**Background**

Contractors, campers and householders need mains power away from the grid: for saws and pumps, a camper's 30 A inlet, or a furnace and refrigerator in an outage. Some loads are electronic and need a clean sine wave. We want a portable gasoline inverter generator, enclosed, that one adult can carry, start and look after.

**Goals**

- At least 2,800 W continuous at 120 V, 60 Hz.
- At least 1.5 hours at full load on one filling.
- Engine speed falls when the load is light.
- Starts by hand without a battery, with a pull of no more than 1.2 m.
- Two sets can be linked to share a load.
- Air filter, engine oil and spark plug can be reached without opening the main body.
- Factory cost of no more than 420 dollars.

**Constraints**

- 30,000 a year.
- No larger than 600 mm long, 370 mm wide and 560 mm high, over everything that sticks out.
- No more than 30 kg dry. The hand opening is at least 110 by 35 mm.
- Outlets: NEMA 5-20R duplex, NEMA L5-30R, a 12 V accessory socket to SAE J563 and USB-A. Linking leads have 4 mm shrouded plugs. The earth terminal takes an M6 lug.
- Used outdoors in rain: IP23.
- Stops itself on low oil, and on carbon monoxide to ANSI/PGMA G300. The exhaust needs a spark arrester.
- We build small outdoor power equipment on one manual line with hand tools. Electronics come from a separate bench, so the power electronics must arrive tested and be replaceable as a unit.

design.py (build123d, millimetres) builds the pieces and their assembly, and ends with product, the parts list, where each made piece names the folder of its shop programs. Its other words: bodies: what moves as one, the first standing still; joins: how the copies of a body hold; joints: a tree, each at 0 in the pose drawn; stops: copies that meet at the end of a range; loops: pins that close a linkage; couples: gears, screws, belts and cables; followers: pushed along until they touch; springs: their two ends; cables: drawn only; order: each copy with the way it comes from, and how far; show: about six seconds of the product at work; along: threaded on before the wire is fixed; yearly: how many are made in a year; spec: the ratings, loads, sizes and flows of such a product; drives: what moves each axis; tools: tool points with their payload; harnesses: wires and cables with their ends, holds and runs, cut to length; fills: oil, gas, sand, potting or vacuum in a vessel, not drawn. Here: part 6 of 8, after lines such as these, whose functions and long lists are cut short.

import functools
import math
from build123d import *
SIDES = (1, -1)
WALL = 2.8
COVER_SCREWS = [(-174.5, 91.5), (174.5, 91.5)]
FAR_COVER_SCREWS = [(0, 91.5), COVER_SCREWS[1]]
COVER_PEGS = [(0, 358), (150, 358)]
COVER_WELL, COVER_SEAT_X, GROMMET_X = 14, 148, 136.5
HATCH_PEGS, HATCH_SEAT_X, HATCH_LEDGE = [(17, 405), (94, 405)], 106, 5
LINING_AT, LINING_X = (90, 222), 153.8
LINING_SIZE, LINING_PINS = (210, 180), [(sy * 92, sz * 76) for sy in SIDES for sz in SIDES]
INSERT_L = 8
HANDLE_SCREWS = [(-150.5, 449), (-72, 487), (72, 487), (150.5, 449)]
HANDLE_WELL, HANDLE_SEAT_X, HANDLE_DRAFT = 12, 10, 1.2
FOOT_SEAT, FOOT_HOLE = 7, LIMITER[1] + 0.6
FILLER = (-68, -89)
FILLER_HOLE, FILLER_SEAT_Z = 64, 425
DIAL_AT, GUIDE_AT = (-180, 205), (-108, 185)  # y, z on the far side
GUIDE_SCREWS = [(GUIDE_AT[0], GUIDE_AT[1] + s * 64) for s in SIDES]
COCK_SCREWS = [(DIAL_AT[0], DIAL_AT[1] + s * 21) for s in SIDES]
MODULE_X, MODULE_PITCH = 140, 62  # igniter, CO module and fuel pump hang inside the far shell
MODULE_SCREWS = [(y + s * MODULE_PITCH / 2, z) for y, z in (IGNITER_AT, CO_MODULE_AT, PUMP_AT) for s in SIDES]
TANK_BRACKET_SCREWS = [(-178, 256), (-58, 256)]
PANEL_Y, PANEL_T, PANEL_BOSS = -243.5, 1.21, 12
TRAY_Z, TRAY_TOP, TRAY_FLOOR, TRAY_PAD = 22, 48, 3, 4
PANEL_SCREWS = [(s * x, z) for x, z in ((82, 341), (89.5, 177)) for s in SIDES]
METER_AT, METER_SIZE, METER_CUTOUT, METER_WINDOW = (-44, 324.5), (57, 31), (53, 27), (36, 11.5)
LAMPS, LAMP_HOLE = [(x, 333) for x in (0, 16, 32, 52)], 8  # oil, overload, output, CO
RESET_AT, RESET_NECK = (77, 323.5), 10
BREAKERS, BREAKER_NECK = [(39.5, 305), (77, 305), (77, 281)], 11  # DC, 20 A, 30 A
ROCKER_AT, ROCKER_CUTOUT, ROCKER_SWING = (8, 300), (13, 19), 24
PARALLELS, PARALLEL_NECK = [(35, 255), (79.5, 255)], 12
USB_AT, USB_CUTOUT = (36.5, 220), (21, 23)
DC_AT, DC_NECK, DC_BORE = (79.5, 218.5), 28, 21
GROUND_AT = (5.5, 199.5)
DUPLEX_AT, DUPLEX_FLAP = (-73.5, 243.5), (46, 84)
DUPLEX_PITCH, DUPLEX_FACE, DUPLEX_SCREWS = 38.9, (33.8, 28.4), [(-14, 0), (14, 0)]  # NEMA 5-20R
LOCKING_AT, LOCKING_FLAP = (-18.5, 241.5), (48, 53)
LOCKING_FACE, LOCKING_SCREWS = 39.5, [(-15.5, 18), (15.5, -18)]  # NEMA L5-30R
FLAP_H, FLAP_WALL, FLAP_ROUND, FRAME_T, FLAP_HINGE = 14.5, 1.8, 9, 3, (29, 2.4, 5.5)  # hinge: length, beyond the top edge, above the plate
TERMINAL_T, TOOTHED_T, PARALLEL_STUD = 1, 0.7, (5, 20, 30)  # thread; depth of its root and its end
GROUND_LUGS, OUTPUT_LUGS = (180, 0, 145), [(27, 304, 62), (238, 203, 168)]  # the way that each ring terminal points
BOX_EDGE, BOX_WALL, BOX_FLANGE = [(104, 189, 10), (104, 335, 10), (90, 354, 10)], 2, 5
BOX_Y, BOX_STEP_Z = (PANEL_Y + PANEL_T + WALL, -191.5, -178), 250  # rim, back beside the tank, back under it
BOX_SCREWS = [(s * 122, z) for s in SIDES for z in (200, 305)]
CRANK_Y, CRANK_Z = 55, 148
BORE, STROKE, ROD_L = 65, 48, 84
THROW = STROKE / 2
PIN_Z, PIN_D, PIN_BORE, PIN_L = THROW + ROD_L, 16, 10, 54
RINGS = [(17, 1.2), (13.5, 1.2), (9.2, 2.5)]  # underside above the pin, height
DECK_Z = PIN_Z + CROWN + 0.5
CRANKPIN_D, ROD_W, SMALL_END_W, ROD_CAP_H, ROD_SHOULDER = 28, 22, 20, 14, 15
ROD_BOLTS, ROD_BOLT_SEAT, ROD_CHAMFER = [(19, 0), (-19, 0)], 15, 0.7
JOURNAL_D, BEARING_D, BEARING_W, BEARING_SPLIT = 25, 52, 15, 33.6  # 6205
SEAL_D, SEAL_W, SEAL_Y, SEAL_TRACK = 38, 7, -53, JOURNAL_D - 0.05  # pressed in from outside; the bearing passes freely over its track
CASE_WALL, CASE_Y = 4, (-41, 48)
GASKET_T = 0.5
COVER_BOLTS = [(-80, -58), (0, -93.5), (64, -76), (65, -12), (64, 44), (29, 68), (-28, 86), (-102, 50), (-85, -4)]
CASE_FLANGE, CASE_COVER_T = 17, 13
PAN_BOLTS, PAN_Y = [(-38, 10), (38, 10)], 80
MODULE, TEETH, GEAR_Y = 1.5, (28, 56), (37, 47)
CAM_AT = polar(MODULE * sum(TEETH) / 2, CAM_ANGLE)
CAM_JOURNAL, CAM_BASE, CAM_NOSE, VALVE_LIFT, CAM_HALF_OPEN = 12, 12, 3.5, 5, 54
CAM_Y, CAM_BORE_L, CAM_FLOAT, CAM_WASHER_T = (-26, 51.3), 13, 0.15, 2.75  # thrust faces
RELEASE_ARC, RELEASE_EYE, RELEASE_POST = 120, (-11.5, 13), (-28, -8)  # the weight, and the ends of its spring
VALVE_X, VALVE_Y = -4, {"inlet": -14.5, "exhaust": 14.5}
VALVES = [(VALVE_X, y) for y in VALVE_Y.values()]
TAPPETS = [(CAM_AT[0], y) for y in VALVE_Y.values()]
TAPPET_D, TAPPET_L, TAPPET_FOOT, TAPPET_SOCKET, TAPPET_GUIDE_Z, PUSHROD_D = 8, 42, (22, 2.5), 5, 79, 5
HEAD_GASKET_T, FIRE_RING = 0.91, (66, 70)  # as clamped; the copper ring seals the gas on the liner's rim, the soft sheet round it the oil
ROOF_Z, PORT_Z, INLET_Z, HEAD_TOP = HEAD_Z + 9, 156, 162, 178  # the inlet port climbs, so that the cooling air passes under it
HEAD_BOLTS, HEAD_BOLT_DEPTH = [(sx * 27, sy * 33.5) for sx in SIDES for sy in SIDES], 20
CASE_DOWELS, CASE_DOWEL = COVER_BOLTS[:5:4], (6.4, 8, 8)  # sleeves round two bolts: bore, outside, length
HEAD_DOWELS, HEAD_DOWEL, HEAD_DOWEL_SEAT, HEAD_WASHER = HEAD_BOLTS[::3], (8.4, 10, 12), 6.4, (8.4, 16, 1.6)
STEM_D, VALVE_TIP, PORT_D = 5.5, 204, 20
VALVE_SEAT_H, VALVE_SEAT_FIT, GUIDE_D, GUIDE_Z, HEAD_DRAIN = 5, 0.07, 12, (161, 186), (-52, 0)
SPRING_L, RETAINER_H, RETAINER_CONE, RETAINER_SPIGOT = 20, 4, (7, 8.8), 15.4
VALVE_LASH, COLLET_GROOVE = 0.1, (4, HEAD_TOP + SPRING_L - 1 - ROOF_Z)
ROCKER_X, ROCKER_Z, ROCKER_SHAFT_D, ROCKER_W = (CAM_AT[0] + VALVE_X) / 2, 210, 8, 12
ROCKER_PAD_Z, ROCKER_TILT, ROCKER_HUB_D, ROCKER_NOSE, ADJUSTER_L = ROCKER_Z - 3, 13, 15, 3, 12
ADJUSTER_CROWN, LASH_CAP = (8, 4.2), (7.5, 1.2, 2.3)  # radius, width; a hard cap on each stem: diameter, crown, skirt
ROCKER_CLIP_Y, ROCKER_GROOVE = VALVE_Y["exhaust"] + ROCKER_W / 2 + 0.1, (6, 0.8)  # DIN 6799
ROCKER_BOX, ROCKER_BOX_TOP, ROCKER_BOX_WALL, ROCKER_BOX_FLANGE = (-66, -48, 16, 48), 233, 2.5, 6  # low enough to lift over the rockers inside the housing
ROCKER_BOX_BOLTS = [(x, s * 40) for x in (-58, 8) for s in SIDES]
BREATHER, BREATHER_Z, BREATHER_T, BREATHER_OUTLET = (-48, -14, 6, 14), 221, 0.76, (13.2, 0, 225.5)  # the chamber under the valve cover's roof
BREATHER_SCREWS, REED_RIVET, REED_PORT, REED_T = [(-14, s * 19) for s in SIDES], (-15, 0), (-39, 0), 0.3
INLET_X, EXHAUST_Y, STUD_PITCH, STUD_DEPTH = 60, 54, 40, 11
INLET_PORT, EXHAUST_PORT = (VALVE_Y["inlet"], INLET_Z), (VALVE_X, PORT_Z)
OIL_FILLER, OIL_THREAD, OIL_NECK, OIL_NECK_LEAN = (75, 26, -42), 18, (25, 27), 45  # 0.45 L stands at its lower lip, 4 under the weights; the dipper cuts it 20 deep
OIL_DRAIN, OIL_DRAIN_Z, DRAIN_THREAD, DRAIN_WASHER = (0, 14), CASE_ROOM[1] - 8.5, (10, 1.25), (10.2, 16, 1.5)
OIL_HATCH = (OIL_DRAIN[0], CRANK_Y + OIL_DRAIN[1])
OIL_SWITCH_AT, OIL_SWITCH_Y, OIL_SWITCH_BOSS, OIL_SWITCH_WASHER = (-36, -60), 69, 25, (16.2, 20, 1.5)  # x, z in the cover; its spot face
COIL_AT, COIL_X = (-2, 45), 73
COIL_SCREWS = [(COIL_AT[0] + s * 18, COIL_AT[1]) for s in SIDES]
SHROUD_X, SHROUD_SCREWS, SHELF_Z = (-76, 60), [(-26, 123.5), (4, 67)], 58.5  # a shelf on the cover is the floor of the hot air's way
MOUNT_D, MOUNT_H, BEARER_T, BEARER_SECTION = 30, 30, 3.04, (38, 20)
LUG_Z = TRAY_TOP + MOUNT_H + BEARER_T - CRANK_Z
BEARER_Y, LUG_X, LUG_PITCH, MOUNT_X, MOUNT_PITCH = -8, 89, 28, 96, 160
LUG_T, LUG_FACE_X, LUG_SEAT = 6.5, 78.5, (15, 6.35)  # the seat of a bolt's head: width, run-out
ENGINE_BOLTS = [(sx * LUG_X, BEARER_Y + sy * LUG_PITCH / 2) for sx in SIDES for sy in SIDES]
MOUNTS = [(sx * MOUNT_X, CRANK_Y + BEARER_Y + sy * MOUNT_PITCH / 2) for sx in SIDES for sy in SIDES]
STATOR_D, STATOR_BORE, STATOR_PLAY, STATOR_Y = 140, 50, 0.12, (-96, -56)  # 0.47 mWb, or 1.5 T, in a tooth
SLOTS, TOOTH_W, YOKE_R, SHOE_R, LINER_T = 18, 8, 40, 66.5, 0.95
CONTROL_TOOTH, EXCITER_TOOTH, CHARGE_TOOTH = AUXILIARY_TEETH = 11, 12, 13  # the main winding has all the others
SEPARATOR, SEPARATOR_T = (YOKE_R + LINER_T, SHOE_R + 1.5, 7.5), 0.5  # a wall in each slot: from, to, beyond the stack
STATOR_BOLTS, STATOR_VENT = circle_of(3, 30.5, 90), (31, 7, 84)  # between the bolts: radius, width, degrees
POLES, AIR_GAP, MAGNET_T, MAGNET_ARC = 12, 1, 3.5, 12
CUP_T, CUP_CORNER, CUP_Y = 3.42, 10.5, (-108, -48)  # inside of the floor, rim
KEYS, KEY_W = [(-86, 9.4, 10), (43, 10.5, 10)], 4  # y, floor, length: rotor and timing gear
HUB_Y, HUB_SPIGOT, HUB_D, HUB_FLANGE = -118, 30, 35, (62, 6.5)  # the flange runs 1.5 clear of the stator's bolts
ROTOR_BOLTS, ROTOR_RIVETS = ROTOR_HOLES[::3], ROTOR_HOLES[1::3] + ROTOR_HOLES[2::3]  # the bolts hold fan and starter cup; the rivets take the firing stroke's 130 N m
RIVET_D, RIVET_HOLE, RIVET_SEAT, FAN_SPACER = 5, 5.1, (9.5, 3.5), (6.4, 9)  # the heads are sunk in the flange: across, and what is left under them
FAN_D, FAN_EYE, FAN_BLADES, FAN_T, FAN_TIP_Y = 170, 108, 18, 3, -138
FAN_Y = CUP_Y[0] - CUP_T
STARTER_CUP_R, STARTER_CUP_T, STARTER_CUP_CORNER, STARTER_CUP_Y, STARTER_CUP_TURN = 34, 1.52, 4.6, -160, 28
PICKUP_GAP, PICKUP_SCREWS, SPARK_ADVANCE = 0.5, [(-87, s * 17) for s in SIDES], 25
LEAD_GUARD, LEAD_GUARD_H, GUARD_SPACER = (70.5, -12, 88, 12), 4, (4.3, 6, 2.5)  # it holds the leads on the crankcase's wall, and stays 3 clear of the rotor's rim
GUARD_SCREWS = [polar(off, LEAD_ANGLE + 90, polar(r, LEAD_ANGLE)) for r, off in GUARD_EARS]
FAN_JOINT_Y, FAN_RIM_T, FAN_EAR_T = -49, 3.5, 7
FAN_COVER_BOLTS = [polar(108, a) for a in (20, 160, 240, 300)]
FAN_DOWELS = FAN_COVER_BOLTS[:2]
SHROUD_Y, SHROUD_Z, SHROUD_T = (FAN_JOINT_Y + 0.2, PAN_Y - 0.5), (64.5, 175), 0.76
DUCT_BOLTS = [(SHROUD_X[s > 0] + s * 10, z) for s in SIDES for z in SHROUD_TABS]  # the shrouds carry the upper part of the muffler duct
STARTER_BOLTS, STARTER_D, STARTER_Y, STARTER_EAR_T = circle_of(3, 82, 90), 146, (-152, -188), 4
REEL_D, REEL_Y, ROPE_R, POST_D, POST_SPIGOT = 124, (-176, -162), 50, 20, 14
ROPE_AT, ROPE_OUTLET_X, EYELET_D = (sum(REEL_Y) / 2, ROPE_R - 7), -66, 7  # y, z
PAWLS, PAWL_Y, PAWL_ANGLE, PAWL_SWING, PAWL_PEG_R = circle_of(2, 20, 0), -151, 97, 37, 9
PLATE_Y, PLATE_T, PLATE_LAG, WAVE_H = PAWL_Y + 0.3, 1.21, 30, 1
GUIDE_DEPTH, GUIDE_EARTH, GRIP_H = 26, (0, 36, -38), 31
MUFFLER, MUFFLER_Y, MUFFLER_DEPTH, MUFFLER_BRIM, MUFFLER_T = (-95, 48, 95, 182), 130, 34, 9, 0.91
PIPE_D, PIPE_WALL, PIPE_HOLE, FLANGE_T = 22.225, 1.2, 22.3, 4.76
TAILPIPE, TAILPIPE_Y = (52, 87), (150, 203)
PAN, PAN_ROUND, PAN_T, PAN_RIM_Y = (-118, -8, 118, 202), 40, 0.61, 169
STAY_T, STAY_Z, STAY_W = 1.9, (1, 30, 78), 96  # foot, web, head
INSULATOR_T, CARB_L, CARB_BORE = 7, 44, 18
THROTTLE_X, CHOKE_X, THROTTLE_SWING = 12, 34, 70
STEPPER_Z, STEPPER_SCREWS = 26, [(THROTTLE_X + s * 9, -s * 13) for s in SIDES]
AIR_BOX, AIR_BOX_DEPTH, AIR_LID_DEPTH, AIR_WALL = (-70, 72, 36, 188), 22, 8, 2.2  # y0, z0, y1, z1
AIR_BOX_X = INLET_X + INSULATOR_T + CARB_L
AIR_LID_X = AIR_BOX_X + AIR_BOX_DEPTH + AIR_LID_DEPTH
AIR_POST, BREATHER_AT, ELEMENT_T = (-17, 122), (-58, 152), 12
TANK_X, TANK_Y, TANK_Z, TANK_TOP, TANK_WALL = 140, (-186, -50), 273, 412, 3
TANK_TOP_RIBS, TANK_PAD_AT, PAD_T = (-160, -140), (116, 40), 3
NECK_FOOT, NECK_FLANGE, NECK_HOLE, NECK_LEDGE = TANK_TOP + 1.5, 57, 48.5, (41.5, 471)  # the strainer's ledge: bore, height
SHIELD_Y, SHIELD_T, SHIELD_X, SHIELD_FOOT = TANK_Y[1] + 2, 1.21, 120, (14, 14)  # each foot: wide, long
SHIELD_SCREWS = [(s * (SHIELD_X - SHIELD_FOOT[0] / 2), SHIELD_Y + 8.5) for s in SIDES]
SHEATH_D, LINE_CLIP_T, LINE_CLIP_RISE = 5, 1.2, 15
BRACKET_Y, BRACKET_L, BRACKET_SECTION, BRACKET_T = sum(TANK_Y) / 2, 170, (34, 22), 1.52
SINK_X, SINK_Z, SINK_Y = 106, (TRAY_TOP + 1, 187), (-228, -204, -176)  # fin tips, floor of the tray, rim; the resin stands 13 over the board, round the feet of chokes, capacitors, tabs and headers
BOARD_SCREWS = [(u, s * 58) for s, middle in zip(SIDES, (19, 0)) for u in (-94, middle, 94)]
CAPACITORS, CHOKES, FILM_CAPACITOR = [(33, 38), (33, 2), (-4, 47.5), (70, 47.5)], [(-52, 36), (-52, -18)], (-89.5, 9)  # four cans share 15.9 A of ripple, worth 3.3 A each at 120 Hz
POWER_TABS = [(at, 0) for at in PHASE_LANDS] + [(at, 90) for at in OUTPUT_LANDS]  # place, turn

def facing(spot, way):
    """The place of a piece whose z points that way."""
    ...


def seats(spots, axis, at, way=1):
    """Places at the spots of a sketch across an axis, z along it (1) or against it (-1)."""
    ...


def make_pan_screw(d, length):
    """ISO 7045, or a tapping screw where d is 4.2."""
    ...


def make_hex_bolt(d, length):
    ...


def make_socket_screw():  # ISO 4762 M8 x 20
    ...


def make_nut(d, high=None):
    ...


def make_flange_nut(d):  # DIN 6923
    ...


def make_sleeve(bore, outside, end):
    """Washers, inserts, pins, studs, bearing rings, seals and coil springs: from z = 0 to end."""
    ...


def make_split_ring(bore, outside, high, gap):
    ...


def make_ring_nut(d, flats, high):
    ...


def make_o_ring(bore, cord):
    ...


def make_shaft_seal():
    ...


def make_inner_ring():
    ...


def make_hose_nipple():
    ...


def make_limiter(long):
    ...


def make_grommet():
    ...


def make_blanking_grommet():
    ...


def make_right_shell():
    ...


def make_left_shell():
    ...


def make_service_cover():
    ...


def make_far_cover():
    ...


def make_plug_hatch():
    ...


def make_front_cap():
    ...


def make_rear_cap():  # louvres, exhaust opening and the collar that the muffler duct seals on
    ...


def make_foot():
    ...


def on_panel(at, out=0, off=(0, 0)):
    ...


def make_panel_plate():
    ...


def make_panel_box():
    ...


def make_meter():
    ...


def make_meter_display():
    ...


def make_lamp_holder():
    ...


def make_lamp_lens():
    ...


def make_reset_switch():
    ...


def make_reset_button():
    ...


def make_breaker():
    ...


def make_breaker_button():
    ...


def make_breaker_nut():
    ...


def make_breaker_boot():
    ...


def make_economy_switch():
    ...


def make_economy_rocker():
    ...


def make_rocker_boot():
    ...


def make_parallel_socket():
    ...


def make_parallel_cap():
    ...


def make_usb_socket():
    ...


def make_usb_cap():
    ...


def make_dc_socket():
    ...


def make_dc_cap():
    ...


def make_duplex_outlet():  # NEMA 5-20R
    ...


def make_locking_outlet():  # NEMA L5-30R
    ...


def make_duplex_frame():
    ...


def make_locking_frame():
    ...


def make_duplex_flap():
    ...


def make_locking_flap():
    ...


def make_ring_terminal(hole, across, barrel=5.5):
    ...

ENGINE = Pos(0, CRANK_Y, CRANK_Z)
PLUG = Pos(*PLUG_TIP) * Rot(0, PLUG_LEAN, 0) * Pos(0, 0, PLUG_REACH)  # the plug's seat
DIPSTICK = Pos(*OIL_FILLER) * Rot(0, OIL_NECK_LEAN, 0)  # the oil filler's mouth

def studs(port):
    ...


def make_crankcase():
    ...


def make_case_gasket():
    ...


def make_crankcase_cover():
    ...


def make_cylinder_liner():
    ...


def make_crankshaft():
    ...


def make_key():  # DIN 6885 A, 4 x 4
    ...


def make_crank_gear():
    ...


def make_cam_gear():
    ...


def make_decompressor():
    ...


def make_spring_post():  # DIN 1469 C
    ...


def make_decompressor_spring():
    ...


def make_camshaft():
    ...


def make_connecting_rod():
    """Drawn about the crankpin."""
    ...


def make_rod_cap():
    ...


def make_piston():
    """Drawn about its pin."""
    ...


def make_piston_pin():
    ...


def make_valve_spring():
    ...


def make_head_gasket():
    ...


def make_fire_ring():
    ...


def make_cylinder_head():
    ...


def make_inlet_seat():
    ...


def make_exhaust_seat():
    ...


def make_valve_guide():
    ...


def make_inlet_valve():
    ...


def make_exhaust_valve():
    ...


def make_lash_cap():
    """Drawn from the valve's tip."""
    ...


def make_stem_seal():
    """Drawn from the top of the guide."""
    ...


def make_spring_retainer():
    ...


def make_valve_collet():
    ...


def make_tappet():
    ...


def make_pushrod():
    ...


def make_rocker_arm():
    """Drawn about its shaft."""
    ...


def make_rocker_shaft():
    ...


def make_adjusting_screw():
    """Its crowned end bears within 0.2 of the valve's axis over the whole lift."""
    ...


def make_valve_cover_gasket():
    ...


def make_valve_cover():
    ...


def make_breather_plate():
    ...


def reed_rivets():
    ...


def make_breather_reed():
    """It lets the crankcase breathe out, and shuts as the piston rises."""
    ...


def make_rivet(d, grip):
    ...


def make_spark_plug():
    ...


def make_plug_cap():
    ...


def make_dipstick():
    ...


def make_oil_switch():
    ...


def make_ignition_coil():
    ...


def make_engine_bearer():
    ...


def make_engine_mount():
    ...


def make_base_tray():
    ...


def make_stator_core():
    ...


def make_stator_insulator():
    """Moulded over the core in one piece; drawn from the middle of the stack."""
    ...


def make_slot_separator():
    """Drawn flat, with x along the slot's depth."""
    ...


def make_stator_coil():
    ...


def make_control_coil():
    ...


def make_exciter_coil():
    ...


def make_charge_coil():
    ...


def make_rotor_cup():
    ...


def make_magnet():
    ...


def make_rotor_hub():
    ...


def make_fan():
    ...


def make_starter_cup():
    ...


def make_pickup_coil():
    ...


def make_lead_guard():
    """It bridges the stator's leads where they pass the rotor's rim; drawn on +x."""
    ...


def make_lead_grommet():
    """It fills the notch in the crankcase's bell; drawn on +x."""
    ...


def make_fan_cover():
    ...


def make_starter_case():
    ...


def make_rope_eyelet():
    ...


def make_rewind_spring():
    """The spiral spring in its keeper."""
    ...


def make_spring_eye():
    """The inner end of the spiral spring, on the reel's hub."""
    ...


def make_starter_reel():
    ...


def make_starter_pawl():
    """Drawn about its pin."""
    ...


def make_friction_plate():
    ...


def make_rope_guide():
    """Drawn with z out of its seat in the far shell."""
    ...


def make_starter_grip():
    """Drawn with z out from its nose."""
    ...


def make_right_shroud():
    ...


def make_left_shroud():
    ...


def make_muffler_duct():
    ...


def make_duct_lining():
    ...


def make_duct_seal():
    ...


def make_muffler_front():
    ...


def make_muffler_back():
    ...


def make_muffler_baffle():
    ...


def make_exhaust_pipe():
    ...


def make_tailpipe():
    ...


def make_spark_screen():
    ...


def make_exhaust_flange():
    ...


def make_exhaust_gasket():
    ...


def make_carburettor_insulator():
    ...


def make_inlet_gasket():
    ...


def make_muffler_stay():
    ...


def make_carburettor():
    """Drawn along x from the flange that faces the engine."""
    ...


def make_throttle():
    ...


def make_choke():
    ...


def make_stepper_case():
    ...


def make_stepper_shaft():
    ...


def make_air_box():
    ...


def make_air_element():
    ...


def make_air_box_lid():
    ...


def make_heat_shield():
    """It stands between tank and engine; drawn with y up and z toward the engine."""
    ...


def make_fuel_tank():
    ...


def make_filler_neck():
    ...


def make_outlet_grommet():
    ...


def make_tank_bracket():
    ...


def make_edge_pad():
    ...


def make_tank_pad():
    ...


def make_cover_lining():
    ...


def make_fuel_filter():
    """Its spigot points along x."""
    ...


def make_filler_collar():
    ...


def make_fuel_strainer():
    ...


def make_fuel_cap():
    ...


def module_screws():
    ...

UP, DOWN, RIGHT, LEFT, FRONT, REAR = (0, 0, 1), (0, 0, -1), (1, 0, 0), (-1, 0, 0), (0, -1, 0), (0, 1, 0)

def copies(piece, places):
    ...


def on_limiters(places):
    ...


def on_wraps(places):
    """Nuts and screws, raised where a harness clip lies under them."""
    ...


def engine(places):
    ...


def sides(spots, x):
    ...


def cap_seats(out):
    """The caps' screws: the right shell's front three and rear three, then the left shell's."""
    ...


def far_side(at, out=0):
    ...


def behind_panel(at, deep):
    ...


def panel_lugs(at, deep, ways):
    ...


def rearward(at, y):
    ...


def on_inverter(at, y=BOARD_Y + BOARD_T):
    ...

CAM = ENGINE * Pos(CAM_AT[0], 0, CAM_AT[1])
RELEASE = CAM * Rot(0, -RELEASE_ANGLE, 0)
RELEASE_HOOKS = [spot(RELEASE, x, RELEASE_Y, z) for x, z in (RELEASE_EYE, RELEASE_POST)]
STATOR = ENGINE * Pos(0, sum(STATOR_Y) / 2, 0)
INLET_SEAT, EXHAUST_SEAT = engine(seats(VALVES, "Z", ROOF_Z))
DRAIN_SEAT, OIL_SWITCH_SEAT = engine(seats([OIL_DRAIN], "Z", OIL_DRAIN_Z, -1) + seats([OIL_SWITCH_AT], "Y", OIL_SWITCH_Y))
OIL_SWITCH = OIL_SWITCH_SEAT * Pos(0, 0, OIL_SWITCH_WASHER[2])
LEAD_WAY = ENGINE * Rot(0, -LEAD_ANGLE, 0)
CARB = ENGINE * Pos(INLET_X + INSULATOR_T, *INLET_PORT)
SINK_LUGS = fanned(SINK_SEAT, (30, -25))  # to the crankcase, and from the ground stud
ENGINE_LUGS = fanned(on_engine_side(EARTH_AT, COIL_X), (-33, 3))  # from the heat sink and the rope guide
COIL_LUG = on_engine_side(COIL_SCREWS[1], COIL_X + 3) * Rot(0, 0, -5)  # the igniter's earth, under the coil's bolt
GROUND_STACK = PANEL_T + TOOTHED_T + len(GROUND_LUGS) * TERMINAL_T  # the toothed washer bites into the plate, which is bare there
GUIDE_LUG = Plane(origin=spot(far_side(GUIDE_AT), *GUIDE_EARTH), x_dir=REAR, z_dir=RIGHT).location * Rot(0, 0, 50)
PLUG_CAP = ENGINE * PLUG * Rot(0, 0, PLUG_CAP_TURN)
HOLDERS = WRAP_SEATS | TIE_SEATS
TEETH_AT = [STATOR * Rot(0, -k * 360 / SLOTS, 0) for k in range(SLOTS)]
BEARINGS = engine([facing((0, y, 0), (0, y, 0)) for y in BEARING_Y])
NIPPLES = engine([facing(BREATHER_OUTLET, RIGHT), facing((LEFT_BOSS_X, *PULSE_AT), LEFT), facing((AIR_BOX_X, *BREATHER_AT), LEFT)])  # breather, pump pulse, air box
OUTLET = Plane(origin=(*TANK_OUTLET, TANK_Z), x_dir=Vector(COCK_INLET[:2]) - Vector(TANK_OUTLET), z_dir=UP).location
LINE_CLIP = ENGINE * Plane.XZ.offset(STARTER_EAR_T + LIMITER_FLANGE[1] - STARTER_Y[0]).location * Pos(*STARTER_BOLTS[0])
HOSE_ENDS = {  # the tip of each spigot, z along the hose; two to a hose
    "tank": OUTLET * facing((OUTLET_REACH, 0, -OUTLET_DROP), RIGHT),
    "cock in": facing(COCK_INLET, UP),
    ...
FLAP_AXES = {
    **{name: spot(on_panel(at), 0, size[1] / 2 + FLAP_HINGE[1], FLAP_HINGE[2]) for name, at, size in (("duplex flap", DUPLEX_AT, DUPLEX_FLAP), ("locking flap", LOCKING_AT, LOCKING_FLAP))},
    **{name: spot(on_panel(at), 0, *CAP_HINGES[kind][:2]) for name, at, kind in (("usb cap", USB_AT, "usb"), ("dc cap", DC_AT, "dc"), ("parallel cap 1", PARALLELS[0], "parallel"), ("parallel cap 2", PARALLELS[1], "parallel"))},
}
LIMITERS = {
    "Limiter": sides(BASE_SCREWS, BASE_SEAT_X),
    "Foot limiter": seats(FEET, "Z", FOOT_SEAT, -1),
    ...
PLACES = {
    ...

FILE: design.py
    "Handle screw": seats(HANDLE_SCREWS, "X", HANDLE_SEAT_X),
    "Handle insert": seats(HANDLE_SCREWS, "X", 0),
    "Cap screw": cap_seats(WALL),
    "Cap insert": cap_seats(0),
    "Cover screw": seats(COVER_SCREWS, "X", COVER_SEAT_X) + seats(FAR_COVER_SCREWS, "X", -COVER_SEAT_X, -1),
    "Cover insert": seats(COVER_SCREWS, "X", COVER_SEAT_X - WALL) + seats(FAR_COVER_SCREWS, "X", WALL - COVER_SEAT_X, -1),
    "Grommet": sides(COVER_PEGS, GROMMET_X) + seats(HATCH_PEGS, "X", HATCH_SEAT_X),
    "Cover lining": [Plane.YZ.offset(x).location * Pos(*LINING_AT) for x in (LINING_X - 5, -LINING_X)],
    "Lining clip": [place for s in SIDES for place in seats([(LINING_AT[0] + y, LINING_AT[1] + z) for y, z in LINING_PINS], "X", s * (LINING_X - 3.6), -s)],
    # Control panel
    "Panel screw": [on_panel(at) for at in PANEL_SCREWS],
    "Panel insert": [on_panel(at, -PANEL_T) for at in PANEL_SCREWS],
    "Lamp holder": [on_panel(at) for at in LAMPS],
    "Lamp lens": [on_panel(at) for at in LAMPS],
    "Breaker": [on_panel(at) for at in BREAKERS],
    "Breaker button": [on_panel(at) for at in BREAKERS],
    "Breaker nut": [on_panel(at) for at in BREAKERS],
    "Breaker boot": [on_panel(at) for at in BREAKERS],
    "Parallel socket": [on_panel(at) for at in PARALLELS],
    "Parallel cap": [on_panel(at) for at in PARALLELS],
    "Parallel nut": [on_panel(at, -PANEL_T - 4) for at in PARALLELS],
    "Outlet screw": [on_panel(at, FRAME_T, off) for at, screws in ((DUPLEX_AT, DUPLEX_SCREWS), (LOCKING_AT, LOCKING_SCREWS)) for off in screws],
    "Flap pin": [facing(Vector(FLAP_AXES[name]) - (14, 0, 0), RIGHT) for name in ("duplex flap", "locking flap")],
    "Ground washer": [on_panel(GROUND_AT, out) for out in (0, 6.8, 8.4, -GROUND_STACK - 1.6)],
    "Ground nut": [on_panel(GROUND_AT, out) for out in (1.6, 10)],
    "Output lug": [place for at, ways in zip(PARALLELS, OUTPUT_LUGS) for place in panel_lugs(at, PARALLEL_STUD[1], ways)],
    "Terminal nut": [behind_panel(at, PARALLEL_STUD[1] + len(ways) * TERMINAL_T) for at, ways in zip(PARALLELS, OUTPUT_LUGS)],
    "Box screw": seats(BOX_SCREWS, "Y", BOX_Y[0] + BOX_WALL),
    "Earth lug": [*panel_lugs(GROUND_AT, PANEL_T + TOOTHED_T, GROUND_LUGS), *ENGINE_LUGS, *SINK_LUGS],
    "Toothed washer": [behind_panel(GROUND_AT, PANEL_T), *(lug * Pos(0, 0, TERMINAL_T) for lug in (ENGINE_LUGS[-1], SINK_LUGS[-1]))],
    "Earth bolt": [lug * Pos(0, 0, TERMINAL_T + TOOTHED_T) for lug in (ENGINE_LUGS[-1], SINK_LUGS[-1])],
    # Engine
    "Case dowel": engine(seats(CASE_DOWELS, "Y", CASE_Y[1] - 3) + seats(FAN_DOWELS, "Y", FAN_JOINT_Y + 3, -1)),
    "Case bolt": engine(seats(COVER_BOLTS, "Y", CASE_Y[1] + GASKET_T + CASE_COVER_T)),
    "Bearing outer ring": BEARINGS,
    "Bearing inner ring": BEARINGS,
    "Key": engine([Pos(0, y, floor) for y, floor, _ in KEYS]),
    "Rod bolt": engine(seats(ROD_BOLTS, "Z", THROW - ROD_CAP_H, -1)),
    "Pin circlip": engine([facing((0, s * (PIN_L / 2 + 0.05), PIN_Z), (0, s, 0)) for s in SIDES]),
    "Compression ring": engine([Pos(0, 0, PIN_Z + z) * Rot(0, 0, 120 * (k + 1)) for k, (z, _) in enumerate(RINGS[:2])]),

    "Head dowel": engine(seats(HEAD_DOWELS, "Z", DECK_Z - 5)),
    "Head washer": engine(seats(HEAD_BOLTS, "Z", HEAD_TOP)),
    "Head bolt": engine(seats(HEAD_BOLTS, "Z", HEAD_TOP + HEAD_WASHER[2])),
    "Valve guide": engine(seats(VALVES, "Z", GUIDE_Z[0])),
    "Stem seal": engine(seats(VALVES, "Z", GUIDE_Z[1])),
    "Valve spring": engine(seats(VALVES, "Z", HEAD_TOP)),
    "Spring retainer": engine(seats(VALVES, "Z", HEAD_TOP + SPRING_L)),
    "Valve collet": engine([Pos(*at, HEAD_TOP + SPRING_L) * Rot(0, 0, turn) for at in VALVES for turn in (0, 180)]),
    "Tappet": engine(seats(TAPPETS, "Z", CAM_AT[1] + CAM_BASE)),
    "Pushrod": engine(seats(TAPPETS, "Z", CAM_AT[1] + CAM_BASE + TAPPET_L - TAPPET_SOCKET)),
    "Rocker arm": engine([Pos(ROCKER_X, y, ROCKER_Z) for y in VALVE_Y.values()]),
    "Rocker clip": engine([facing((ROCKER_X, s * (ROCKER_CLIP_Y + 0.02), ROCKER_Z), (0, s, 0)) for s in SIDES]),
    "Lash cap": engine(seats(VALVES, "Z", VALVE_TIP)),
    "Adjusting screw": engine(seats(VALVES, "Z", VALVE_TIP + LASH_CAP[1] + VALVE_LASH + ADJUSTER_L)),
    "Adjusting nut": engine(seats(VALVES, "Z", ROCKER_Z + ROCKER_NOSE)),
    "Valve cover bolt": engine(seats(ROCKER_BOX_BOLTS, "Z", HEAD_TOP + GASKET_T + ROCKER_BOX_FLANGE)),
    "Reed rivet": engine(seats(reed_rivets(), "Z", BREATHER_Z + REED_T)),
    "Breather screw": engine(seats(BREATHER_SCREWS, "Z", BREATHER_Z - BREATHER_T, -1)),
    "Hose nipple": NIPPLES,
    "Coil bolt": [*engine(seats(COIL_SCREWS[:1], "X", COIL_X + 3)), COIL_LUG * Pos(0, 0, TERMINAL_T)],
    "Engine bearer": engine([Pos(0, BEARER_Y, LUG_Z) * Rot(0, 0, turn) * Rot(180, 0, 0) for turn in (0, 180)]),
    "Bearer bolt": on_wraps(engine(seats(ENGINE_BOLTS, "Z", LUG_Z + LUG_T))),
    "Bearer nut": engine(seats(ENGINE_BOLTS, "Z", LUG_Z - BEARER_T, -1)),
    "Engine mount": seats(MOUNTS, "Z", TRAY_TOP),
    "Mount nut": on_wraps(seats(MOUNTS, "Z", CRANK_Z + LUG_Z)) + on_limiters(LIMITERS["Tray limiter"][:4]),
    # Alternator, fan and starter
    "Slot separator": [place * Rot(0, -180 / SLOTS, 0) * Pos(0, 0, -SEPARATOR_T / 2) for place in TEETH_AT],
    "Stator coil": [place for k, place in enumerate(TEETH_AT) if k not in AUXILIARY_TEETH],
    "Guard spacer": engine(seats(GUARD_SCREWS, "Y", CASE_Y[0], -1)),
    "Guard screw": engine(seats(GUARD_SCREWS, "Y", CASE_Y[0] - GUARD_SPACER[2], -1)),
    "Stator bolt": engine(seats(STATOR_BOLTS, "Y", STATOR_Y[0], -1)),
    "Magnet": [ENGINE * Rot(0, k * 360 / POLES, 0) for k in range(POLES)],
    "Rotor rivet": engine(seats(ROTOR_RIVETS, "Y", FAN_Y, -1)),
    "Fan spacer": engine(seats(ROTOR_BOLTS, "Y", FAN_Y, -1)),
    "Rotor bolt": engine(seats(ROTOR_BOLTS, "Y", FAN_Y - FAN_T - STARTER_CUP_T, -1)),
    "Pickup bolt": engine(seats(PICKUP_SCREWS, "Y", FAN_JOINT_Y - 2, -1)),
    "Fan cover bolt": on_wraps(engine(seats(FAN_COVER_BOLTS, "Y", FAN_JOINT_Y - FAN_EAR_T, -1))),
    "Starter pawl": [ENGINE * Rot(0, turn, 0) * Pos(PAWLS[0][0], 0, 0) for turn in (0, 180)],
    "Starter bolt": [LINE_CLIP * Pos(0, 0, LINE_CLIP_T), *on_limiters(LIMITERS["Starter limiter"][1:])],
    "Guide screw": [far_side(at, 3) for at in GUIDE_SCREWS],
    # Cooling, exhaust and intake
    "Shroud screw": on_wraps(engine(seats(SHROUD_SCREWS, "X", SHROUD_X[1] + SHROUD_T) + seats(SHROUD_SCREWS, "X", SHROUD_X[0] - SHROUD_T, -1))),
    "Duct bolt": engine(seats(DUCT_BOLTS, "Y", PAN_Y - SHROUD_T, -1)),
    "Duct nut": engine(seats(DUCT_BOLTS, "Y", PAN_Y + PAN_T)),
    "Exhaust stud": engine(seats(studs(EXHAUST_PORT), "Y", EXHAUST_Y + 15)),
    "Exhaust nut": engine(seats(studs(EXHAUST_PORT), "Y", EXHAUST_Y + HEAD_GASKET_T + FLANGE_T)),
    "Muffler bolt": engine(seats(PAN_BOLTS, "Y", PAN_Y + PAN_T + STAY_T)),
    "Inlet stud": engine(seats(studs(INLET_PORT), "X", INLET_X + 60.5)),
    "Inlet nut": on_limiters(LIMITERS["Air box limiter"]),
    "Inlet gasket": engine([Plane.YZ.offset(INLET_X + out).location * Pos(*INLET_PORT) for out in (0, INSULATOR_T - GASKET_T)]),
    "Stepper screw": [CARB * Pos(*at, STEPPER_Z + 1) for at in STEPPER_SCREWS],
    # Fuel
    "Tank bracket": [Pos(0, BRACKET_Y, TANK_Z - PAD_T) * Rot(0, 0, turn) * Pos(MODULE_X, 0, 0) * Rot(180, 0, 0) for turn in (0, 180)],
    "Bracket screw": [place for s in SIDES for place in seats(TANK_BRACKET_SCREWS, "X", s * (MODULE_X - BRACKET_T), -s)],
    "Shield bolt": seats(SHIELD_SCREWS, "Z", TANK_Z - PAD_T + SHIELD_T),
    "Shield nut": seats(SHIELD_SCREWS, "Z", TANK_Z - PAD_T - BRACKET_T, -1),
    "Tank pad": [Pos(sx * TANK_PAD_AT[0], BRACKET_Y + sy * TANK_PAD_AT[1], TANK_Z - PAD_T) for sx in SIDES for sy in SIDES],
    "Edge pad": [Pos(s * 72, y, TANK_TOP) for s in SIDES for y in TANK_TOP_RIBS],
    "Cock screw": [far_side(at) for at in COCK_SCREWS],
    "Hose clip": list(HOSE_ENDS.values()),
    # Inverter and modules
    **{piece: list(places.values()) for piece, places in HOLDERS.items()},
    "Module screw": on_wraps(seats(MODULE_SCREWS, "X", 2.5 - MODULE_X)),
    "Inverter bolt": on_limiters(LIMITERS["Tray limiter"][4:]),
    "Power module screw": seats(module_screws(), "Y", SINK_Y[1] + 3),
    "Board screw": [on_inverter(at) for at in BOARD_SCREWS],
    "Bus capacitor": [on_inverter(at) for at in CAPACITORS],
    "Power tab": [on_inverter(at) * Rot(0, 0, turn) for at, turn in POWER_TABS],
    "Choke core": [on_inverter(at) for at in CHOKES],
    "Choke winding": [on_inverter(at) for at in CHOKES],
}

if __name__ == "__main__":
    assembly = Compound(children=[
        Location() * make_right_shell(),  # Right shell-1
        Location() * make_left_shell(),  # Left shell-1
        Location() * make_service_cover(),  # Service cover-1
        Location() * make_far_cover(),  # Far cover-1
        Location() * make_plug_hatch(),  # Plug hatch-1
        Location() * make_front_cap(),  # Front cap-1
        Location() * make_rear_cap(),  # Rear cap-1
        Location() * make_base_tray(),  # Base tray-1
        Pos(*OIL_HATCH, TRAY_Z) * make_blanking_grommet(),  # Blanking grommet-1
        *copies(make_foot(), PLACES["Foot"]),  # Foot
        *copies(make_pan_screw(6, 25), PLACES["Foot screw"]),  # Foot screw
        *copies(make_sleeve(6, 7, -10), PLACES["Tray insert"]),  # Tray insert
        *copies(make_pan_screw(6, 12), PLACES["Base screw"]),  # Base screw
        *copies(make_limiter(WALL), PLACES["Limiter"]),  # Limiter
        *copies(make_limiter(TRAY_Z - FOOT_SEAT), PLACES["Foot limiter"]),  # Foot limiter
        *copies(make_limiter(TRAY_PAD), PLACES["Tray limiter"]),  # Tray limiter
        *copies(make_pan_screw(5, 20), PLACES["Handle screw"]),  # Handle screw
        *copies(make_sleeve(5, 6, -INSERT_L), PLACES["Handle insert"]),  # Handle insert
        *copies(make_pan_screw(5, 12), PLACES["Cap screw"]),  # Cap screw
        *copies(make_sleeve(5, 6, -INSERT_L), PLACES["Cap insert"]),  # Cap insert
        *copies(make_pan_screw(5, 12), PLACES["Cover screw"]),  # Cover screw
        *copies(make_sleeve(5, 6, -INSERT_L), PLACES["Cover insert"]),  # Cover insert
        *copies(make_grommet(), PLACES["Grommet"]),  # Grommet
        *copies(make_cover_lining(), PLACES["Cover lining"]),  # Cover lining
        *copies(make_sleeve(3.96, 14, 0.3), PLACES["Lining clip"]),  # Lining clip
        on_panel((0, 0)) * make_panel_plate(),  # Panel plate-1
        *copies(make_pan_screw(5, 10), PLACES["Panel screw"]),  # Panel screw
        *copies(make_sleeve(5, 6, -INSERT_L), PLACES["Panel insert"]),  # Panel insert
        on_panel(METER_AT) * make_meter(),  # Meter-1
        on_panel(METER_AT) * make_meter_display(),  # Meter display-1
        *copies(make_lamp_holder(), PLACES["Lamp holder"]),  # Lamp holder
        *copies(make_lamp_lens(), PLACES["Lamp lens"]),  # Lamp lens
        on_panel(RESET_AT) * make_reset_switch(),  # Reset switch-1
        on_panel(RESET_AT) * make_reset_button(),  # Reset button-1
        *copies(make_breaker(), PLACES["Breaker"]),  # Breaker
        *copies(make_breaker_button(), PLACES["Breaker button"]),  # Breaker button
        *copies(make_breaker_nut(), PLACES["Breaker nut"]),  # Breaker nut
        *copies(make_breaker_boot(), PLACES["Breaker boot"]),  # Breaker boot
        on_panel(ROCKER_AT) * make_economy_switch(),  # Economy switch-1
        on_panel(ROCKER_AT, 3) * Rot(ROCKER_SWING / 2, 0, 0) * make_economy_rocker(),  # Economy rocker-1
        on_panel(ROCKER_AT) * make_rocker_boot(),  # Rocker boot-1
        *copies(make_parallel_socket(), PLACES["Parallel socket"]),  # Parallel socket
        *copies(make_parallel_cap(), PLACES["Parallel cap"]),  # Parallel cap
        on_panel(USB_AT) * make_usb_socket(),  # USB socket-1
        on_panel(USB_AT) * make_usb_cap(),  # USB cap-1
        on_panel(DC_AT) * make_dc_socket(),  # DC socket-1
        on_panel(DC_AT) * make_dc_cap(),  # DC cap-1
        on_panel(RESET_AT, -PANEL_T - 2.5) * make_ring_nut(RESET_NECK, 13, 2.5),  # Reset nut-1
        *copies(make_ring_nut(PARALLEL_NECK, 16, 4), PLACES["Parallel nut"]),  # Parallel nut
        on_panel(DC_AT, -PANEL_T - 6) * make_ring_nut(DC_NECK, 34, 6),  # DC socket nut-1
        on_panel(DUPLEX_AT) * make_duplex_outlet(),  # Duplex outlet-1
        on_panel(LOCKING_AT) * make_locking_outlet(),  # Locking outlet-1
        *copies(make_pan_screw(3, 10), PLACES["Outlet screw"]),  # Outlet screw
        on_panel(DUPLEX_AT) * make_duplex_frame(),  # Duplex frame-1
        on_panel(LOCKING_AT) * make_locking_frame(),  # Locking frame-1
        on_panel(DUPLEX_AT) * make_duplex_flap(),  # Duplex flap-1
        on_panel(LOCKING_AT) * make_locking_flap(),  # Locking flap-1
        *copies(make_sleeve(0, 2, 28), PLACES["Flap pin"]),  # Flap pin
        *copies(make_ring_terminal(5.3, 10), PLACES["Output lug"]),  # Output lug
        *copies(make_flange_nut(5), PLACES["Terminal nut"]),  # Terminal nut
        Location() * make_panel_box(),  # Panel box-1
        *copies(make_pan_screw(4.2, 13), PLACES["Box screw"]),  # Box screw
        behind_panel(GROUND_AT, GROUND_STACK + 1.6) * make_hex_bolt(6, 25),  # Ground stud-1
        *copies(make_sleeve(6.4, 12, 1.6), PLACES["Ground washer"]),  # Ground washer
        *copies(make_nut(6), PLACES["Ground nut"]),  # Ground nut
        *copies(make_ring_terminal(6.4, 12), PLACES["Earth lug"]),  # Earth lug
        *copies(make_sleeve(6.4, 11, TOOTHED_T), PLACES["Toothed washer"]),  # Toothed washer
        ENGINE * make_crankcase(),  # Crankcase-1
        ENGINE * make_cylinder_liner(),  # Cylinder liner-1
        ENGINE * Plane.XZ.offset(-CASE_Y[1] - GASKET_T).location * make_case_gasket(),  # Case gasket-1
        *copies(make_sleeve(*CASE_DOWEL), PLACES["Case dowel"]),  # Case dowel
        ENGINE * make_crankcase_cover(),  # Crankcase cover-1
        *copies(make_hex_bolt(6, 25), PLACES["Case bolt"]),  # Case bolt
        *copies(make_sleeve(BEARING_SPLIT + 0.1, BEARING_D, BEARING_W), PLACES["Bearing outer ring"]),  # Bearing outer ring
        *copies(make_inner_ring(), PLACES["Bearing inner ring"]),  # Bearing inner ring
        ENGINE * facing((0, SEAL_Y, 0), FRONT) * make_shaft_seal(),  # Shaft seal-1
        ENGINE * make_crankshaft(),  # Crankshaft-1
        *copies(make_key(), PLACES["Key"]),  # Key
        ENGINE * make_crank_gear(),  # Crank gear-1
        CAM * make_camshaft(),  # Camshaft-1
        CAM * make_cam_gear(),  # Cam gear-1
        RELEASE * make_decompressor(),  # Decompressor-1
        facing(RELEASE_HOOKS[0], Vector(RELEASE_HOOKS[1]) - RELEASE_HOOKS[0]) * make_decompressor_spring(),  # Decompressor spring-1
        RELEASE * seats([RELEASE_POST], "Y", GEAR_Y[0])[0] * make_spring_post(),  # Spring post-1
        CAM * facing((0, CAM_Y[1] - CAM_FLOAT, 0), FRONT) * make_sleeve(CAM_JOURNAL + 0.05, 26, CAM_WASHER_T),  # Cam washer-1
        ENGINE * Pos(0, 0, THROW) * make_connecting_rod(),  # Connecting rod-1
        ENGINE * Pos(0, 0, THROW) * make_rod_cap(),  # Rod cap-1
        *copies(make_hex_bolt(6, 25), PLACES["Rod bolt"]),  # Rod bolt
        ENGINE * Pos(0, 0, PIN_Z) * make_piston(),  # Piston-1
        ENGINE * facing((0, -PIN_L / 2, PIN_Z), REAR) * make_piston_pin(),  # Piston pin-1
        *copies(make_split_ring(PIN_D - 2.5, PIN_D + 1.2, 1, 4), PLACES["Pin circlip"]),  # Pin circlip
        *copies(make_split_ring(BORE - 5.2, BORE - 0.01, RINGS[0][1], 0.3), PLACES["Compression ring"]),  # Compression ring
        ENGINE * Pos(0, 0, PIN_Z + RINGS[2][0]) * make_split_ring(BORE - 5.2, BORE - 0.01, RINGS[2][1], 0.3),  # Oil ring-1
        ENGINE * Pos(0, 0, DECK_Z) * make_head_gasket(),  # Head gasket-1
        ENGINE * Pos(0, 0, DECK_Z) * make_fire_ring(),  # Fire ring-1
        *copies(make_sleeve(*HEAD_DOWEL), PLACES["Head dowel"]),  # Head dowel
        ENGINE * make_cylinder_head(),  # Cylinder head-1
        *copies(make_sleeve(*HEAD_WASHER), PLACES["Head washer"]),  # Head washer
        *copies(make_hex_bolt(8, 65), PLACES["Head bolt"]),  # Head bolt
        INLET_SEAT * make_inlet_seat(),  # Inlet seat-1
        EXHAUST_SEAT * make_exhaust_seat(),  # Exhaust seat-1
        *copies(make_valve_guide(), PLACES["Valve guide"]),  # Valve guide
        INLET_SEAT * make_inlet_valve(),  # Inlet valve-1
        EXHAUST_SEAT * make_exhaust_valve(),  # Exhaust valve-1
        *copies(make_stem_seal(), PLACES["Stem seal"]),  # Stem seal
        *copies(make_valve_spring(), PLACES["Valve spring"]),  # Valve spring
        *copies(make_spring_retainer(), PLACES["Spring retainer"]),  # Spring retainer
        *copies(make_valve_collet(), PLACES["Valve collet"]),  # Valve collet
        *copies(make_lash_cap(), PLACES["Lash cap"]),  # Lash cap
        *copies(make_tappet(), PLACES["Tappet"]),  # Tappet
        *copies(make_pushrod(), PLACES["Pushrod"]),  # Pushrod
        ENGINE * Pos(ROCKER_X, 0, ROCKER_Z) * make_rocker_shaft(),  # Rocker shaft-1
        *copies(make_rocker_arm(), PLACES["Rocker arm"]),  # Rocker arm
        *copies(make_split_ring(6, 12, 0.7, 5.2), PLACES["Rocker clip"]),  # Rocker clip
        *copies(make_adjusting_screw(), PLACES["Adjusting screw"]),  # Adjusting screw
        *copies(make_nut(5, 2.5), PLACES["Adjusting nut"]),  # Adjusting nut
        ENGINE * Pos(0, 0, HEAD_TOP) * make_valve_cover_gasket(),  # Valve cover gasket-1
        ENGINE * make_valve_cover(),  # Valve cover-1
        *copies(make_hex_bolt(6, 16), PLACES["Valve cover bolt"]),  # Valve cover bolt
        ENGINE * Pos(0, 0, BREATHER_Z - BREATHER_T) * make_breather_plate(),  # Breather plate-1
        ENGINE * Pos(0, 0, BREATHER_Z) * make_breather_reed(),  # Breather reed-1
        *copies(make_rivet(2, BREATHER_T + REED_T), PLACES["Reed rivet"]),  # Reed rivet
        *copies(make_pan_screw(4, 8), PLACES["Breather screw"]),  # Breather screw
        *copies(make_hose_nipple(), PLACES["Hose nipple"]),  # Hose nipple
        ENGINE * PLUG * make_spark_plug(),  # Spark plug-1
        PLUG_CAP * make_plug_cap(),  # Plug cap-1
        DRAIN_SEAT * make_sleeve(*DRAIN_WASHER),  # Drain washer-1
        DRAIN_SEAT * Pos(0, 0, DRAIN_WASHER[2]) * make_hex_bolt(DRAIN_THREAD[0], 12),  # Drain plug-1
        ENGINE * DIPSTICK * make_dipstick(),  # Dipstick-1
        ENGINE * DIPSTICK * Pos(0, 0, 0.8) * make_o_ring(OIL_THREAD, 2),  # Dipstick seal-1
        OIL_SWITCH_SEAT * make_sleeve(*OIL_SWITCH_WASHER),  # Oil switch washer-1
        OIL_SWITCH * make_oil_switch(),  # Oil switch-1
        ENGINE * make_ignition_coil(),  # Ignition coil-1
        *copies(make_hex_bolt(5, 12), PLACES["Coil bolt"]),  # Coil bolt
        *copies(make_hex_bolt(6, 12), PLACES["Earth bolt"]),  # Earth bolt
        *copies(make_engine_bearer(), PLACES["Engine bearer"]),  # Engine bearer
        *copies(make_socket_screw(), PLACES["Bearer bolt"]),  # Bearer bolt
        *copies(make_flange_nut(8), PLACES["Bearer nut"]),  # Bearer nut
        *copies(make_engine_mount(), PLACES["Engine mount"]),  # Engine mount
        *copies(make_flange_nut(6), PLACES["Mount nut"]),  # Mount nut
        ENGINE * make_stator_core(),  # Stator core-1
        STATOR * make_stator_insulator(),  # Stator insulator-1
        *copies(make_slot_separator(), PLACES["Slot separator"]),  # Slot separator
        *copies(make_stator_coil(), PLACES["Stator coil"]),  # Stator coil
        TEETH_AT[CONTROL_TOOTH] * make_control_coil(),  # Control coil-1
        TEETH_AT[EXCITER_TOOTH] * make_exciter_coil(),  # Exciter coil-1

        TEETH_AT[CHARGE_TOOTH] * make_charge_coil(),  # Charge coil-1
        *copies(make_hex_bolt(6, 50), PLACES["Stator bolt"]),  # Stator bolt
        ENGINE * make_rotor_hub(),  # Rotor hub-1
        ENGINE * make_rotor_cup(),  # Rotor cup-1
        *copies(make_rivet(RIVET_D, CUP_T + RIVET_SEAT[1]), PLACES["Rotor rivet"]),  # Rotor rivet
        *copies(make_magnet(), PLACES["Magnet"]),  # Magnet
        ENGINE * facing((0, HUB_Y, 0), FRONT) * make_nut(14),  # Rotor nut-1
        ENGINE * make_fan(),  # Fan-1
        *copies(make_sleeve(*FAN_SPACER, FAN_T), PLACES["Fan spacer"]),  # Fan spacer
        ENGINE * Rot(0, -STARTER_CUP_TURN, 0) * make_starter_cup(),  # Starter cup-1
        *copies(make_hex_bolt(6, 14), PLACES["Rotor bolt"]),  # Rotor bolt
        ENGINE * make_pickup_coil(),  # Pickup coil-1
        *copies(make_hex_bolt(5, 12), PLACES["Pickup bolt"]),  # Pickup bolt
        LEAD_WAY * make_lead_grommet(),  # Lead grommet-1
        LEAD_WAY * make_lead_guard(),  # Lead guard-1
        *copies(make_sleeve(*GUARD_SPACER), PLACES["Guard spacer"]),  # Guard spacer
        *copies(make_pan_screw(4, 10), PLACES["Guard screw"]),  # Guard screw
        ENGINE * make_fan_cover(),  # Fan cover-1
        *copies(make_hex_bolt(6, 16), PLACES["Fan cover bolt"]),  # Fan cover bolt
        ENGINE * make_starter_case(),  # Starter case-1
        ENGINE * facing((0, PLATE_Y + PLATE_T, 0), REAR) * make_sleeve(6, 7, -10),  # Starter insert-1
        ENGINE * make_rewind_spring(),  # Rewind spring-1
        ENGINE * make_spring_eye(),  # Spring eye-1
        ENGINE * make_starter_reel(),  # Starter reel-1
        *copies(make_starter_pawl(), PLACES["Starter pawl"]),  # Starter pawl
        ENGINE * facing((0, PLATE_Y, 0), FRONT) * make_sleeve(POST_SPIGOT + 0.3, 19, WAVE_H),  # Friction spring-1
        ENGINE * Plane.XZ.offset(-PLATE_Y - PLATE_T).location * make_friction_plate(),  # Friction plate-1
        ENGINE * facing((0, PLATE_Y + PLATE_T, 0), REAR) * make_sleeve(6.4, 18, 1.6),  # Reel washer-1
        ENGINE * facing((0, PLATE_Y + PLATE_T + 1.6, 0), REAR) * make_pan_screw(6, 12),  # Reel screw-1
        ENGINE * facing((ROPE_OUTLET_X, *ROPE_AT), LEFT) * make_rope_eyelet(),  # Rope eyelet-1
        *copies(make_limiter(STARTER_EAR_T), PLACES["Starter limiter"]),  # Starter limiter
        *copies(make_hex_bolt(6, 14), PLACES["Starter bolt"]),  # Starter bolt
        far_side(GUIDE_AT) * make_rope_guide(),  # Rope guide-1
        *copies(make_pan_screw(4.2, 13), PLACES["Guide screw"]),  # Guide screw
        GUIDE_LUG * make_ring_terminal(4.3, 9),  # Guide lug-1
        GUIDE_LUG * Pos(0, 0, 1) * make_pan_screw(4.2, 9.5),  # Guide earth screw-1
        far_side(GUIDE_AT, -GUIDE_DEPTH) * make_starter_grip(),  # Starter grip-1
        ENGINE * make_right_shroud(),  # Right shroud-1
        ENGINE * make_left_shroud(),  # Left shroud-1
        *copies(make_pan_screw(4, 10), PLACES["Shroud screw"]),  # Shroud screw
        ENGINE * make_muffler_duct(),  # Muffler duct-1
        *copies(make_ring_nut(5, 10, 4), PLACES["Duct nut"]),  # Duct nut
        *copies(make_hex_bolt(5, 10), PLACES["Duct bolt"]),  # Duct bolt
        ENGINE * make_duct_lining(),  # Duct lining-1
        ENGINE * make_duct_seal(),  # Duct seal-1
        ENGINE * make_muffler_front(),  # Muffler front-1
        ENGINE * Plane.XZ.offset(-MUFFLER_Y - MUFFLER_T / 2).location * make_muffler_baffle(),  # Muffler baffle-1
        ENGINE * make_muffler_back(),  # Muffler back-1
        ENGINE * make_muffler_stay(),  # Muffler stay-1
        rearward(EXHAUST_PORT, EXHAUST_Y + HEAD_GASKET_T + 1) * make_exhaust_pipe(),  # Exhaust pipe-1
        rearward(EXHAUST_PORT, EXHAUST_Y + HEAD_GASKET_T) * make_exhaust_flange(),  # Exhaust flange-1
        rearward(EXHAUST_PORT, EXHAUST_Y) * make_exhaust_gasket(),  # Exhaust gasket-1
        rearward(TAILPIPE, TAILPIPE_Y[0]) * make_tailpipe(),  # Tailpipe-1
        rearward(TAILPIPE, TAILPIPE_Y[1]) * make_spark_screen(),  # Spark screen-1
        *copies(make_sleeve(0, 6, -25), PLACES["Exhaust stud"]),  # Exhaust stud
        *copies(make_flange_nut(6), PLACES["Exhaust nut"]),  # Exhaust nut
        *copies(make_hex_bolt(6, 12), PLACES["Muffler bolt"]),  # Muffler bolt
        *copies(make_sleeve(0, 6, -70), PLACES["Inlet stud"]),  # Inlet stud
        *copies(make_flange_nut(6), PLACES["Inlet nut"]),  # Inlet nut
        ENGINE * Plane.YZ.offset(INLET_X + GASKET_T).location * Pos(*INLET_PORT) * make_carburettor_insulator(),  # Carburettor insulator-1
        *copies(make_inlet_gasket(), PLACES["Inlet gasket"]),  # Inlet gasket
        CARB * make_carburettor(),  # Carburettor-1
        CARB * Pos(THROTTLE_X, 0, 0) * make_throttle(),  # Throttle-1
        CARB * Pos(CHOKE_X, 0, 0) * Rot(0, 0, -THROTTLE_SWING) * make_choke(),  # Choke-1
        CARB * Pos(THROTTLE_X, 0, STEPPER_Z) * make_stepper_case(),  # Stepper case-1
        CARB * Pos(THROTTLE_X, 0, STEPPER_Z) * make_stepper_shaft(),  # Stepper shaft-1
        *copies(make_pan_screw(3, 6), PLACES["Stepper screw"]),  # Stepper screw
        ENGINE * make_air_box(),  # Air box-1
        *copies(make_limiter(AIR_WALL), PLACES["Air box limiter"]),  # Air box limiter
        ENGINE * facing((AIR_LID_X - AIR_WALL, *AIR_POST), RIGHT) * make_sleeve(5, 6, -INSERT_L),  # Air box insert-1
        ENGINE * Plane.YZ.offset(AIR_BOX_X + AIR_BOX_DEPTH - ELEMENT_T).location * make_air_element(),  # Air element-1
        ENGINE * make_air_box_lid(),  # Air box lid-1
        ENGINE * facing((AIR_LID_X, *AIR_POST), RIGHT) * make_pan_screw(5, 10),  # Air box screw-1
        Location() * make_fuel_tank(),  # Fuel tank-1
        Pos(*FILLER) * make_filler_neck(),  # Filler neck-1
        OUTLET * make_outlet_grommet(),  # Outlet grommet-1
        Plane(origin=(0, SHIELD_Y, TANK_Z - PAD_T), x_dir=LEFT, z_dir=REAR).location * make_heat_shield(),  # Heat shield-1
        *copies(make_hex_bolt(5, 10), PLACES["Shield bolt"]),  # Shield bolt
        *copies(make_flange_nut(5), PLACES["Shield nut"]),  # Shield nut
        *copies(make_tank_bracket(), PLACES["Tank bracket"]),  # Tank bracket
        *copies(make_pan_screw(4.2, 13), PLACES["Bracket screw"]),  # Bracket screw
        *copies(make_tank_pad(), PLACES["Tank pad"]),  # Tank pad
        *copies(make_edge_pad(), PLACES["Edge pad"]),  # Edge pad
        OUTLET * make_fuel_filter(),  # Fuel filter-1
        Pos(*FILLER, FILLER_SEAT_Z) * make_filler_collar(),  # Filler collar-1
        Pos(*FILLER, NECK_LEDGE[1]) * make_fuel_strainer(),  # Fuel strainer-1
        Pos(*FILLER) * make_fuel_cap(),  # Fuel cap-1
